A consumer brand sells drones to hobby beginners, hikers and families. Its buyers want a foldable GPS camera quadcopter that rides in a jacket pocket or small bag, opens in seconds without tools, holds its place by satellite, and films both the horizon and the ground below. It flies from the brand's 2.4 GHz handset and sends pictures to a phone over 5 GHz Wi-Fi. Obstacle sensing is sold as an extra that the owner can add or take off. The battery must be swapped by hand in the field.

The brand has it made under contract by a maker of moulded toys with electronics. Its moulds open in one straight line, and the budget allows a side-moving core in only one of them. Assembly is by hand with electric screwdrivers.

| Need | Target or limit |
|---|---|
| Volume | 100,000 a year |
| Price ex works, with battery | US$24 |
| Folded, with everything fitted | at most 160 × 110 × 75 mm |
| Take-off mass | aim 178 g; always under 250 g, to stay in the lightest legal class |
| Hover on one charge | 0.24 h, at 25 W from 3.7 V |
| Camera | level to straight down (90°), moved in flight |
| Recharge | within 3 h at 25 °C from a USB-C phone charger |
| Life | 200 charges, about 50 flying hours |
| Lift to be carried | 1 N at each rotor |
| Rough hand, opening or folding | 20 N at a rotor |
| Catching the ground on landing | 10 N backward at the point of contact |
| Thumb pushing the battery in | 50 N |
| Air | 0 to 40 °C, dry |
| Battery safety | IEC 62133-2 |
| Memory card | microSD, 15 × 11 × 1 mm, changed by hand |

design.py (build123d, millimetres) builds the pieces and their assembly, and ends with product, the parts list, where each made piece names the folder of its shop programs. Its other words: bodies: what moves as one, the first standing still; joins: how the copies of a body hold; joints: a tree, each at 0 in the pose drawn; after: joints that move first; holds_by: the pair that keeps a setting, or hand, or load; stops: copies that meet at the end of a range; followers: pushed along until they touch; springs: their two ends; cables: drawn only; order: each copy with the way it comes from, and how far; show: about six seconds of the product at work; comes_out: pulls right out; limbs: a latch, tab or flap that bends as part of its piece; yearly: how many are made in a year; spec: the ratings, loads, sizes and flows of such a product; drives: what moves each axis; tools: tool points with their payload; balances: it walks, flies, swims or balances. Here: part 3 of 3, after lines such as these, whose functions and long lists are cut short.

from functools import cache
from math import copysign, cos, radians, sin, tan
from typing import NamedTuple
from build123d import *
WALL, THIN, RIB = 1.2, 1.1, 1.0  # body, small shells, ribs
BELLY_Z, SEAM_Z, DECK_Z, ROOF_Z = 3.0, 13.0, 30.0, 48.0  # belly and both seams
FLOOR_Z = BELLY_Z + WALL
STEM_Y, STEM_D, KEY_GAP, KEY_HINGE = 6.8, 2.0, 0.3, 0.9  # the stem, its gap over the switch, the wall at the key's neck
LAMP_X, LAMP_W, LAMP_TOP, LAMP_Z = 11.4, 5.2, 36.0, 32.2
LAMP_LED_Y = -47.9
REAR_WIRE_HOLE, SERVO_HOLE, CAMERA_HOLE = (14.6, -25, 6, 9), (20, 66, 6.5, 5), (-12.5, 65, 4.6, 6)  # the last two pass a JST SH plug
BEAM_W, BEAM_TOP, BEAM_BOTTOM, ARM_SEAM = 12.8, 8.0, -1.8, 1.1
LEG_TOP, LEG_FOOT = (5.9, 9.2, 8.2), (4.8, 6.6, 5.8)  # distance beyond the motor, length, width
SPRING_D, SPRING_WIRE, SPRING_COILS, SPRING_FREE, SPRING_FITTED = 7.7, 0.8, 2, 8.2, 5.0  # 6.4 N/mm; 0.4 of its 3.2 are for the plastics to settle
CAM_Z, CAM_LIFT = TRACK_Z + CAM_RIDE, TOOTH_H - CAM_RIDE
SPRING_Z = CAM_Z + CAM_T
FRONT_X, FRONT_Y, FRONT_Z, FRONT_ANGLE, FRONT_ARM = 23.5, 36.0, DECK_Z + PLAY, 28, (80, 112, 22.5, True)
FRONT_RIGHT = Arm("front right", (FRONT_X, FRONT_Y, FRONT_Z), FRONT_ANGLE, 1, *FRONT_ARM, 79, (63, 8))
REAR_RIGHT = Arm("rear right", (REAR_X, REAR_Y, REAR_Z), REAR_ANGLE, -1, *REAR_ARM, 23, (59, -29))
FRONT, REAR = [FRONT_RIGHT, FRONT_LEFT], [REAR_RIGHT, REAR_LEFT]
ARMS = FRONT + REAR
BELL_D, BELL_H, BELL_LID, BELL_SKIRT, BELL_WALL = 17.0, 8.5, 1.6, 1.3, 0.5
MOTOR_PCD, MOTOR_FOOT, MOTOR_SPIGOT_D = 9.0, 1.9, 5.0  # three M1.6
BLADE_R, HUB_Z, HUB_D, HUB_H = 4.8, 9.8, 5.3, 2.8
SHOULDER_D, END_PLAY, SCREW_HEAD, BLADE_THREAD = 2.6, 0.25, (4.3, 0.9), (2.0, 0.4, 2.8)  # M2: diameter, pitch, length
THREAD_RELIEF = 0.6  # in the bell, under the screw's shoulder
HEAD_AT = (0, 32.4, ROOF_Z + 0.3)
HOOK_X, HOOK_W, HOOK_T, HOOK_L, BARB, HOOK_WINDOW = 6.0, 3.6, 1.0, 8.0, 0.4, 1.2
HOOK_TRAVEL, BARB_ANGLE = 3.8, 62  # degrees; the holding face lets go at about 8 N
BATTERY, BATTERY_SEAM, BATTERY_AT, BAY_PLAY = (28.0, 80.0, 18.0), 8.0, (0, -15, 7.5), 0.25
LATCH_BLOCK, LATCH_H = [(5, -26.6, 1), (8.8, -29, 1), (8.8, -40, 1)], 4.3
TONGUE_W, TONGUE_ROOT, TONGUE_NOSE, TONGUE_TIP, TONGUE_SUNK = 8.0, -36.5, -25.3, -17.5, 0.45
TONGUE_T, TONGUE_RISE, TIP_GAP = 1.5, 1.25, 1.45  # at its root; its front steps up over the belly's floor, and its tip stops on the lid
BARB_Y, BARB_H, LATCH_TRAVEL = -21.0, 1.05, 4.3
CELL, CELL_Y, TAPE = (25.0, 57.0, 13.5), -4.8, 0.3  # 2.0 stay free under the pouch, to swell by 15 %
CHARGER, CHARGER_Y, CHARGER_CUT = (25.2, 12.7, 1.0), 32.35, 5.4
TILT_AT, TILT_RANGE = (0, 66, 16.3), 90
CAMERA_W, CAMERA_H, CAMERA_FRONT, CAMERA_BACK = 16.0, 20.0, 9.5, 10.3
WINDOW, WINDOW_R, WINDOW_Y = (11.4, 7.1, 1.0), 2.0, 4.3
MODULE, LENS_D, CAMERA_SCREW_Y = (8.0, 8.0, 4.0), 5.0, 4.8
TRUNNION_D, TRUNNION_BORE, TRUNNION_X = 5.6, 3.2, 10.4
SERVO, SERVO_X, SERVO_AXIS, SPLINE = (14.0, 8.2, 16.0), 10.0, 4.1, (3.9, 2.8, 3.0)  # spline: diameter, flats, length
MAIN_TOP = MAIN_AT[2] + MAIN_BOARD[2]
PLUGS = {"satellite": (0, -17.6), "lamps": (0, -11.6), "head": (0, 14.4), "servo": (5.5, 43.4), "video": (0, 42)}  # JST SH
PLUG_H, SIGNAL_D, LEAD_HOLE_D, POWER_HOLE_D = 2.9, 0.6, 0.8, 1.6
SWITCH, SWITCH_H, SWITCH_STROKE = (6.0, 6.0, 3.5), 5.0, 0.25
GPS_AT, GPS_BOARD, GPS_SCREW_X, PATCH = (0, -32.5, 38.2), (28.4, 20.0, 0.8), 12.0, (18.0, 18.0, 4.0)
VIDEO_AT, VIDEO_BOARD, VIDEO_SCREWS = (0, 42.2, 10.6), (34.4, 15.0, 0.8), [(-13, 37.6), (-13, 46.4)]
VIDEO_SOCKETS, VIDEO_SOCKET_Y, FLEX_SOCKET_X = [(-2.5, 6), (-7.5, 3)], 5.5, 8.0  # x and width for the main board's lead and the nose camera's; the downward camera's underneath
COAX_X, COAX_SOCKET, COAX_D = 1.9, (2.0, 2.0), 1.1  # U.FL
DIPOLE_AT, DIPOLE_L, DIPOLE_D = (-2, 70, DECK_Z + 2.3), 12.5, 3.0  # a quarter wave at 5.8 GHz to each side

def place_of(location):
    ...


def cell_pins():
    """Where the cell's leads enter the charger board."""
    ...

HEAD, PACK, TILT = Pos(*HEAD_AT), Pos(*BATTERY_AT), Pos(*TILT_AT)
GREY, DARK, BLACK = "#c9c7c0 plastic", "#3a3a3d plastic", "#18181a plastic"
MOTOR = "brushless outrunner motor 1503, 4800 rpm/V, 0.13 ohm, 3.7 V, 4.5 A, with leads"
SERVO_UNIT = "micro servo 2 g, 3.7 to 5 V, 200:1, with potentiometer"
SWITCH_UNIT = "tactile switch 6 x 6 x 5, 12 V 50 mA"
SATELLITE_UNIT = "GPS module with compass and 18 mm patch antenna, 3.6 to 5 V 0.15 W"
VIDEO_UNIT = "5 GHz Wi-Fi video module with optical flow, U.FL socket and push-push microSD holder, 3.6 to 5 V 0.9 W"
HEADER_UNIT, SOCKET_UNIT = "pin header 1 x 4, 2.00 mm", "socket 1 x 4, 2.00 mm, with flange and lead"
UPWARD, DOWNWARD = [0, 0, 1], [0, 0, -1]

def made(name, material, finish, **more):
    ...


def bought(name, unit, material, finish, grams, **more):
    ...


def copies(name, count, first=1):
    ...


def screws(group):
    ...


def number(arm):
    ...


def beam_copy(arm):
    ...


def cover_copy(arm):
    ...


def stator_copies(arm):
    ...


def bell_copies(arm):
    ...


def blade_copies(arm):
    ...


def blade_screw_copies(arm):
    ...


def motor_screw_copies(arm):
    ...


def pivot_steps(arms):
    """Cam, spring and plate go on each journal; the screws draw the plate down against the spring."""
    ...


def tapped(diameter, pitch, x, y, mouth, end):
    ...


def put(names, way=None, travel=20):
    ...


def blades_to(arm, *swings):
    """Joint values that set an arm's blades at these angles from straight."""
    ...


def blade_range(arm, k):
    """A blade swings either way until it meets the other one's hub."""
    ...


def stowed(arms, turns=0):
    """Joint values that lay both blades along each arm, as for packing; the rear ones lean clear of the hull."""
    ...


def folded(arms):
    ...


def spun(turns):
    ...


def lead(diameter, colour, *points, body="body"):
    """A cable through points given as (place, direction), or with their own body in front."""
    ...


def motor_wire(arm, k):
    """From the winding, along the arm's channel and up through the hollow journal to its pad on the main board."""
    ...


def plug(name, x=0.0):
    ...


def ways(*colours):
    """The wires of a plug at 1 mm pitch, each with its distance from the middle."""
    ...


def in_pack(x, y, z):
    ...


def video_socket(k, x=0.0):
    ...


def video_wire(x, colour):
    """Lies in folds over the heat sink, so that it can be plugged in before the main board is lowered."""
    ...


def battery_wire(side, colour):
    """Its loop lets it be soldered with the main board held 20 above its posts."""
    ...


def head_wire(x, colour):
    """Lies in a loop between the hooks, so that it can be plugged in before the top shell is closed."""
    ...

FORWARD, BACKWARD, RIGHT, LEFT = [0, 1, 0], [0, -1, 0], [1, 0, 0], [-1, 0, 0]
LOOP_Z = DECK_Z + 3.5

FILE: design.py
CABLES = [
    *[motor_wire(arm, k) for arm in ARMS for k in (-1, 0, 1)],
    battery_wire(1, "red"), battery_wire(-1, "black"),
    *[lead(1.6, colour, (in_pack(x, CELL_Y + CELL[1] / 2, BATTERY_SEAM + 5.2), FORWARD), (in_pack(x, CHARGER_Y + y, BATTERY_SEAM), DOWNWARD), body="battery") for (x, y), colour in zip(cell_pins(), ("red", "black"))],
    *[lead(SIGNAL_D, colour, ((SERVO_HOLE[0] + x, TILT_AT[1], TILT_AT[2] - SERVO_AXIS + SERVO[2]), UPWARD), ((SERVO_HOLE[0] + x, TILT_AT[1], DECK_Z + 1), UPWARD), ((13 + x, 56, 39.5), (-0.6, -1, 0.3)),
           ((PLUGS["servo"][0] + 1 + x, PLUGS["servo"][1] + 3, 40.6), (-0.4, -1, 0)), plug("servo", x)) for x, colour in ways("orange", "red", "brown")],
    # The nose camera's lead lies in a loop on the deck, which gives 30 to plug it in with the belly still open
    lead(1.0, "black", ["camera", (2.5, TILT_AT[1] + CAMERA_FRONT - WALL - MODULE[2], TILT_AT[2] + 1.5), BACKWARD], ["camera", (-2, TILT_AT[1], TILT_AT[2]), LEFT],
         ["camera", (0.8 - TRUNNION_X, TILT_AT[1], TILT_AT[2]), LEFT], ((-13.5, TILT_AT[1], TILT_AT[2] + 4), UPWARD), ((*CAMERA_HOLE[:2], DECK_Z), UPWARD),
         ((-9, CAMERA_HOLE[1], LOOP_Z), RIGHT), ((-2, CAMERA_HOLE[1], LOOP_Z), RIGHT), ((2, 61, LOOP_Z), BACKWARD), ((-2, 57, LOOP_Z), LEFT), ((-11, 56, LOOP_Z), LEFT),
         ((-14.5, 52.5, LOOP_Z), BACKWARD), ((-11, 48.8, LOOP_Z), RIGHT), ((VIDEO_SOCKETS[1][0], 48.6, DECK_Z), DOWNWARD), (video_socket(1), DOWNWARD)),
    lead(COAX_D, "grey", ((DIPOLE_AT[0] + DIPOLE_L, *DIPOLE_AT[1:]), RIGHT), ((14.5, 66, DIPOLE_AT[2]), BACKWARD), ((8, 60, LOOP_Z), (-1, -1, 0)), ((COAX_X + 0.8, 52.2, LOOP_Z), (-0.4, -1, 0)),
         ((COAX_X, 48.7, DECK_Z - 0.2), DOWNWARD), ((COAX_X, VIDEO_AT[1] + VIDEO_SOCKET_Y, VIDEO_AT[2] + VIDEO_BOARD[2] + COAX_SOCKET[1]), DOWNWARD)),
    lead(0.3, "orange", ((MODULE[0] / 2, VIDEO_AT[1], FLOOR_Z + MODULE[2] - 0.5), (1, 0, 0)), ((FLEX_SOCKET_X + 1, VIDEO_AT[1], FLOOR_Z + MODULE[2] - 0.5), (1, 0, 0)),
         ((FLEX_SOCKET_X + 2.3, VIDEO_AT[1], VIDEO_AT[2] - 1.7), UPWARD), ((FLEX_SOCKET_X, VIDEO_AT[1], VIDEO_AT[2] - 0.5), (-1, 0, 0))),
    *[video_wire(*way) for way in ways("red", "black", "white", "yellow")],
    *[lead(SIGNAL_D, colour, ((x, GPS_AT[1] + 9.6, GPS_AT[2] + GPS_BOARD[2]), UPWARD), ((x, PLUGS["satellite"][1] - 2.6, 41.4), FORWARD), plug("satellite", x))
      for x, colour in ways("blue", "green", "yellow", "white", "black", "red")],
    *[head_wire(*way) for way in ways("red", "white", "yellow", "black")],
    *[lead(0.5, colour, ((side * (LAMP_X + k), LAMP_LED_Y + 4, LAMP_Z), FORWARD), ((side * (7.6 + k), -34, LAMP_Z + 0.5), FORWARD), ((side * (7 + k), -24.5, 36.3), (0, 1, 0.3)),
           ((side * (3.5 + k / 2), PLUGS["lamps"][1] - 2, 41), (-side, 1, 0)), plug("lamps", side * (1 + k / 2))) for side in (1, -1) for k, colour in ((1, "red"), (-1, "black"))],
]
CAMERA_COPIES = ["Camera front-1", "Camera back-1", "Servo output-1", "Nose camera-1", *copies("Camera window", 2), *screws("camera")]
HEAD_COPIES = ["Head base-1", "Head cap-1", "Head board-1", *copies("Infrared emitter", 4), "Infrared receiver-1", "Head plug-1", *copies("Head pin", 4), *screws("head")]
HOOKS = {"right hook": 1, "left hook": -1}
BATTERY_COPIES = ["Battery lid-1", "Battery case-1", "Cell-1", "Cell tape-1", "Charger board-1", "Battery socket-1", *screws("battery")]

product = {
    "name": "Folding GPS camera quadcopter",
    "yearly": 100000,
    "pieces": {
        **made("Frame", "ABS", GREY), **made("Top shell", "ABS", GREY), **made("Belly", "ABS", GREY),
        **{name: piece for arm in ARMS for part in ("arm", "cover") for name, piece in made(f"{arm.name.capitalize()} {part}", "ABS", GREY).items()},
        **made("Pivot plate", "PA6-GF30", BLACK), **made("Pivot cam", "acetal (POM)", "white plastic"), **made("Pivot spring", "spring steel", "steel"),
        **made("Blade A", "PA6", BLACK), **made("Blade B", "PA6", BLACK),
        **made("Blade screw", "cold-heading steel C10C", "nickel", threads=[{"male": True, "d": BLADE_THREAD[0], "pitch": BLADE_THREAD[1], "from": [0, 0, 0], "to": [0, 0, -BLADE_THREAD[2]]}]),
        **made("Tail window", "PC", BLACK),  # smoked: black to look at, but it passes the lamp's light
        **made("Head cap", "ABS", BLACK), **made("Head base", "ABS", BLACK), **made("Head board", "FR4", "green"),
        **made("Battery lid", "ABS V0", GREY), **made("Battery case", "ABS V0", GREY), **made("Charger board", "FR4", "green"),
        **made("Tilt bracket", "ABS", DARK), **made("Camera front", "ABS", DARK), **made("Camera back", "ABS", DARK), **made("Camera window", "PC", "clear"),
        **made("Main board", "FR4", "blue"),
        **bought("Motor base", MOTOR, "aluminium 6061-T6", "aluminium", 1.0, threads=[tapped(1.6, 0.35, MOTOR_PCD / 2 * cos(radians(a)), MOTOR_PCD / 2 * sin(radians(a)), 0, MOTOR_FOOT) for a in (0, 120, 240)]),
        **bought("Motor bearing", MOTOR, "bearing steel 100Cr6", "steel", 0.15),
        **bought("Motor stator", MOTOR, "electrical steel M270-35A", "blackened steel", 1.5),
        **bought("Motor winding", MOTOR, "copper", "copper", 1.5),
        **bought("Motor bell", MOTOR, "steel DC01", "chrome", 2.5, threads=[tapped(*BLADE_THREAD[:2], side * BLADE_R, 0, HUB_Z - THREAD_RELIEF, BELL_H - BELL_LID) for side in (1, -1)]),
        **bought("Motor magnets", MOTOR, "neodymium", "nickel", 1.0),
        **bought("Servo", SERVO_UNIT, "ABS", "#23418c plastic", 1.9), **bought("Servo output", SERVO_UNIT, "acetal (POM)", "white plastic", 0.1),
        **bought("Nose camera", "camera module 720p 8 x 8, 3.3 V 0.2 W, with lead", "PC", BLACK, 0.6),
        **bought("Downward camera", "camera module VGA 8 x 8, 3.3 V 0.1 W, with lead", "PC", BLACK, 0.5),
        **bought("Satellite board", SATELLITE_UNIT, "FR4", "#1f5f3a plastic", 2.0), **bought("Satellite patch", SATELLITE_UNIT, "ceramic", "#d8b79a plastic", 5.0),
        **bought("Video board", VIDEO_UNIT, "FR4", "#1f5f3a plastic", 2.3), **bought("Card holder", VIDEO_UNIT, "stainless steel 304", "steel", 0.4),
        **bought("Heat sink", "finned heat sink 9 x 9 x 5, with thermal tape", "aluminium 6063-T6", "aluminium", 0.6),
        **bought("Camera pad", "double-sided foam pad 7 x 7 x 3", "foam", "black foam", 0.01),
        **bought("Video antenna", "sleeve dipole antenna 5.8 GHz, with coaxial lead and U.FL plug", "brass C260", "brass", 0.4),
        **bought("Switch", SWITCH_UNIT, "PA6", "steel", 0.2), **bought("Switch plunger", SWITCH_UNIT, "PA6", BLACK, 0.03),
        **bought("Antenna", "wire antenna 2.4 GHz, 31 mm", "copper", "copper", 0.08),

        **bought("Barometer foam", "open-cell foam cap 5.6 x 5.6 x 2.6, self-adhesive", "foam", "black foam", 0.01),
        **bought("Cell", "lithium polymer pouch cell 3.7 V 1800 mAh 15C, with protection circuit and its thermistor", "aluminium", "aluminium", 41),
        **bought("Cell tape", "double-sided foam tape 20 x 50 x 0.3", "foam", "black foam", 0.1),
        **bought("Battery socket", "two-pole blade socket 20 A, with lead-in, board mount", "PA6", BLACK, 0.6),
        **bought("Battery plug", "two-pole blade plug 20 A, panel mount", "PA6", BLACK, 0.5),
        **bought("Infrared emitter", "infrared LED 5 mm, 940 nm, 1.3 V 50 mA, formed leads", "epoxy", BLACK, 0.25),
        **bought("Infrared receiver", "infrared receiver 38 kHz, 5 mm dome, 2.7 to 5.5 V", "epoxy", BLACK, 0.25),
        **bought("Head plug", HEADER_UNIT, "PA6", BLACK, 0.04), **bought("Head pin", HEADER_UNIT, "brass C260", "brass", 0.02),
        **bought("Head socket", SOCKET_UNIT, "PA6", BLACK, 0.12), **bought("Head contact", SOCKET_UNIT, "phosphor bronze", "brass", 0.03),
        "Tail LED": {"bought": "LED 3", "finish": "red plastic"},
        "Foot": {"bought": "FOOT 6x3"},
        "Long screw": {"bought": "TAPPING 1.7x6"}, "Short screw": {"bought": "TAPPING 1.7x5"}, "Plate screw": {"bought": "TAPPING 1.7x8"},
        "Motor screw": {"bought": "ISO7045 M1.6x4"},  # bought with a dry locking patch on the thread
    },
    "bodies": {
        "body": ["Frame-1"],
        **{f"{arm.name} arm": [beam_copy(arm), cover_copy(arm), *stator_copies(arm), *motor_screw_copies(arm), *screws(arm.name)] for arm in ARMS},
        **{f"{arm.name} bell": bell_copies(arm) + blade_screw_copies(arm) for arm in ARMS},
        **{f"{arm.name} blade {k + 1}": [blade] for arm in ARMS for k, blade in enumerate(blade_copies(arm))},
        **{f"{arm.name} cam": [f"Pivot cam-{number(arm)}"] for arm in ARMS},
        "camera": CAMERA_COPIES,
        "battery": BATTERY_COPIES,
        "head": HEAD_COPIES,
        "plunger": ["Switch plunger-1"],
    },
    "joins": [
        *[[foot, "Belly-1", "glue"] for foot in copies("Foot", 4)],
        *[[piece, "Frame-1", "glue"] for piece in copies("Tail window", 2) + copies("Tail LED", 2)],
        ["Head socket-1", "Top shell-1", "glue"],
        *[[piece, "Head board-1", "solder"] for piece in copies("Infrared emitter", 4) + ["Infrared receiver-1"] + copies("Head pin", 4)],
        ["Cell-1", "Cell tape-1", "glue"], ["Cell tape-1", "Battery case-1", "glue"], ["Battery socket-1", "Charger board-1", "solder"],
        *[[piece, "Camera front-1", "glue"] for piece in copies("Camera window", 2) + ["Nose camera-1"]],
        *[[screw, f"Motor bell-{number(arm)}", "glue"] for arm in ARMS for screw in blade_screw_copies(arm)],  # low-strength threadlocker
        ["Heat sink-1", "Video board-1", "glue"], ["Camera pad-1", "Video board-1", "glue"], ["Downward camera-1", "Camera pad-1", "glue"], ["Video antenna-1", "Frame-1", "glue"],
        ["Servo-1", "Tilt bracket-1", "glue"], ["Switch-1", "Main board-1", "solder"], ["Antenna-1", "Main board-1", "solder"], ["Barometer foam-1", "Main board-1", "glue"],
    ],
    "joints": [
        *[{"name": f"{arm.name} fold", "type": "hinge", "on": "body", "moves": f"{arm.name} arm", "at": arm.pivot, "axis": [0, 0, -arm.hand], "range": [0, arm.fold],
           "after": {**stowed(ARMS), **(folded(REAR) if arm in FRONT else {})}, "holds_by": [f"Pivot cam-{number(arm)}", beam_copy(arm)]} for arm in ARMS],
        *[{"name": f"{arm.name} cam", "type": "slide", "on": "body", "moves": f"{arm.name} cam", "at": place_of(arm.at(z=CAM_Z)), "axis": UPWARD, "range": [0, CAM_LIFT]} for arm in ARMS],
        *[{"name": f"{arm.name} rotor", "type": "hinge", "on": f"{arm.name} arm", "moves": f"{arm.name} bell", "at": place_of(arm.motor()), "axis": [0, 0, arm.hand]} for arm in ARMS],
        *[{"name": f"{arm.name} blade {k + 1}", "type": "hinge", "on": f"{arm.name} bell", "moves": f"{arm.name} blade {k + 1}", "at": tuple(arm.hinge(k)), "axis": UPWARD,
           "range": blade_range(arm, k), "after": {other: value for other, value in blades_to(arm, 0, 0).items() if not other.endswith(str(k + 1))}, "holds_by": "load"} for arm in ARMS for k in (0, 1)],
        {"name": "camera tilt", "type": "hinge", "on": "body", "moves": "camera", "at": TILT_AT, "axis": [-1, 0, 0], "range": [0, TILT_RANGE]},
        {"name": "battery", "type": "slide", "on": "body", "moves": "battery", "at": BATTERY_AT, "axis": [0, -1, 0], "range": [0, BATTERY[1] + 2], "comes_out": True,
         "after": {"latch": LATCH_TRAVEL}, "holds_by": ["Battery lid-1", "Belly-1"]},
        # Both hooks hold the head, and their ramps let go at about 8 N; one is named
        {"name": "head", "type": "slide", "on": "body", "moves": "head", "at": HEAD_AT, "axis": UPWARD, "range": [0, HOOK_L + 4], "comes_out": True, "holds_by": ["right hook", "Top shell-1"]},
        # The power key is a tongue of the top shell, which bends 0.55 to press this plunger; only the plunger is listed
        {"name": "switch", "type": "slide", "on": "body", "moves": "plunger", "at": [0, STEM_Y, MAIN_TOP + SWITCH_H], "axis": DOWNWARD, "range": [0, SWITCH_STROKE]},
    ],
    "limbs": [
        {"name": "latch", "of": "Battery lid-1", "box": [[-TONGUE_W / 2 - 0.5, TONGUE_ROOT, -LATCH_H - 1], [TONGUE_W / 2 + 0.5, TONGUE_TIP + 0.5, -TIP_GAP / 2]],
         "at": place_of(PACK * Pos(0, TONGUE_ROOT, TONGUE_SUNK + TONGUE_T / 2 - LATCH_H)), "axis": [1, 0, 0], "range": [0, LATCH_TRAVEL]},
        *[{"name": name, "of": "Head base-1", "box": [[side * HOOK_X - 1.5, -HOOK_W, -HOOK_L - 3], [side * HOOK_X + 1.5, HOOK_W, -0.1]],
           "at": place_of(HEAD * Pos(side * HOOK_X, 0)), "axis": [0, side, 0], "range": [0, HOOK_TRAVEL]} for name, side in HOOKS.items()],
    ],
    "followers": [{"joint": name, "between": [name, "Top shell-1"], "toward": -1} for name in HOOKS]
                 + [{"joint": f"{arm.name} cam", "between": [f"Pivot cam-{number(arm)}", beam_copy(arm)], "toward": -1} for arm in ARMS],
    "springs": [{"copy": f"Pivot spring-{number(arm)}", "from": [f"{arm.name} cam", place_of(arm.at(z=SPRING_Z))], "to": ["body", place_of(arm.at(z=SPRING_Z + SPRING_FITTED))]} for arm in ARMS],
    "stops": [{"joint": f"{arm.name} fold", "at": end, "between": [beam_copy(arm), "Frame-1" if arm in FRONT else "Belly-1"]} for arm in ARMS for end in (0, arm.fold)]
             + [{"joint": f"{arm.name} blade {k + 1}", "at": end, "between": blade_copies(arm)} for arm in ARMS for k in (0, 1) for end in blade_range(arm, k)]
             + [{"joint": "battery", "at": 0, "between": ["Battery lid-1", "Belly-1"]}, {"joint": "head", "at": 0, "between": ["Head base-1", "Top shell-1"]}],
    "drives": [{"joint": f"{arm.name} rotor", "by": [f"Motor stator-{number(arm)}", f"Motor bell-{number(arm)}"], "rated": 0.005, "peak": 0.008, "speed": 12500 * 6} for arm in ARMS]
              + [{"joint": "camera tilt", "by": ["Servo-1", "Servo output-1"], "rated": 0.01, "peak": 0.025, "speed": 60}],
    "tools": [{"on": "Camera front-1", "at": [0, TILT_AT[1] + CAMERA_FRONT + WINDOW[2], TILT_AT[2] + WINDOW_Y], "payload_kg": 0}],
    "balances": True,
    "cables": CABLES,
    "order": [
        *[{"group": f"{arm.name} arm", "steps": [
            put([beam_copy(arm)]), put(stator_copies(arm) + bell_copies(arm), UPWARD), put(motor_screw_copies(arm)[:1], DOWNWARD),
            put([cover_copy(arm)], DOWNWARD), put(motor_screw_copies(arm)[1:] + screws(arm.name), DOWNWARD)]} for arm in ARMS],
        {"group": "camera", "steps": [
            put(["Camera front-1"]), put(copies("Camera window", 2), [0, 1, 0]), put(["Nose camera-1"], [0, -1, 0]), put(["Servo-1", "Servo output-1"], [0, -1, 0]),
            put(["Camera back-1"], [0, -1, 0]), put(screws("camera"), [0, -1, 0])]},
        {"group": "gimbal", "steps": [put(["Tilt bracket-1"]), put(["@camera"], UPWARD, 30)]},
        # The downward camera's flat lead is plugged in here, with the module on its back
        {"group": "video", "steps": [put(["Video board-1", "Card holder-1"]), put(["Camera pad-1"], DOWNWARD), put(["Downward camera-1"], DOWNWARD), put(["Heat sink-1"], UPWARD)]},
        {"group": "belly", "steps": [
            put(["Belly-1"]), put(copies("Foot", 4), DOWNWARD), put(["@video"], UPWARD, 25), put(screws("video"), UPWARD),
            put(["Battery plug-1"], UPWARD), *[put([f"@{arm.name} arm"], UPWARD, 25) for arm in REAR], *pivot_steps(REAR)]},
        {"group": "main board", "steps": [put(["Main board-1"]), put(["Switch-1", "Switch plunger-1"], UPWARD), put(["Antenna-1", "Barometer foam-1"], UPWARD)]},
        {"group": "top shell", "steps": [put(["Top shell-1"]), put(["Head socket-1", *copies("Head contact", 4)], DOWNWARD)]},
        {"group": "head board", "steps": [
            put(["Head board-1"]), put(["Head plug-1", *copies("Head pin", 4)], DOWNWARD), put(copies("Infrared emitter", 4), UPWARD), put(["Infrared receiver-1"], UPWARD)]},
        {"group": "head", "steps": [put(["Head base-1"]), put(["@head board"], UPWARD), put(["Head cap-1"], UPWARD), put(screws("head"), DOWNWARD)]},
        {"group": "charger", "steps": [put(["Charger board-1"]), put(["Battery socket-1"], UPWARD)]},
        {"group": "battery", "steps": [
            put(["Battery case-1"]), put(["Cell tape-1"], DOWNWARD), put(["Cell-1"], DOWNWARD), put(["@charger"], DOWNWARD), put(["Battery lid-1"], DOWNWARD), put(screws("battery"), DOWNWARD)]},
        put(["Frame-1"]), put(["@gimbal"], DOWNWARD, 30), put(screws("bracket"), UPWARD), put(["@belly"], DOWNWARD, 30), put(screws("belly"), DOWNWARD, 30),
        *[put([f"@{arm.name} arm"], UPWARD, 45) for arm in FRONT], *pivot_steps(FRONT), put(["Video antenna-1"], UPWARD),
        put(["@main board"], UPWARD), put(screws("main board"), UPWARD), put(["Satellite board-1", "Satellite patch-1"], UPWARD), put(screws("satellite"), UPWARD),
        put(copies("Tail window", 2), UPWARD), put(copies("Tail LED", 2), UPWARD), put(["@top shell"], UPWARD, 25), put(screws("top shell"), DOWNWARD, 40),
        *[put([blade], UPWARD) for arm in ARMS for blade in blade_copies(arm)], put(copies("Blade screw", 8), UPWARD),
        put(["@head"], UPWARD), put(["@battery"], [0, -1, 0], 90),
    ],
    "show": [
        {"move": {name: value for arm in ARMS for name, value in blades_to(arm, 0, 0).items()}, "light": True, "seconds": 0.7},
        {"move": {**spun(4), "camera tilt": TILT_RANGE}, "seconds": 1.8, "steady": True},
        {"move": {**spun(8), "camera tilt": 0}, "seconds": 1.8, "steady": True},
        {"move": stowed(ARMS, 8), "seconds": 0.8},
        {"move": folded(REAR), "seconds": 0.8},
        {"move": folded(FRONT), "seconds": 0.8},
    ],
    "spec": {"grams": 178, "volts": 3.7, "watts": 25, "run_hours": 0.24, "loads": [
        *[{"on": f"Motor base-{number(arm)}", "newtons": 1, "way": UPWARD} for arm in (FRONT_RIGHT, REAR_RIGHT)],  # full thrust; the left arms mirror these
        *[{"joint": f"{arm.name} fold", "newtons": 20} for arm in (FRONT_RIGHT, REAR_RIGHT)],  # a hand that opens or folds an arm
        {"on": cover_copy(FRONT_RIGHT), "newtons": 10, "way": BACKWARD, "at": place_of(FRONT_RIGHT.motor() * Pos(LEG_FOOT[0], 0, 1 - FRONT_Z - BEAM_TOP))},  # a leg that catches on landing
        {"joint": "battery", "newtons": 50}]},  # a thumb that drives the battery home
}
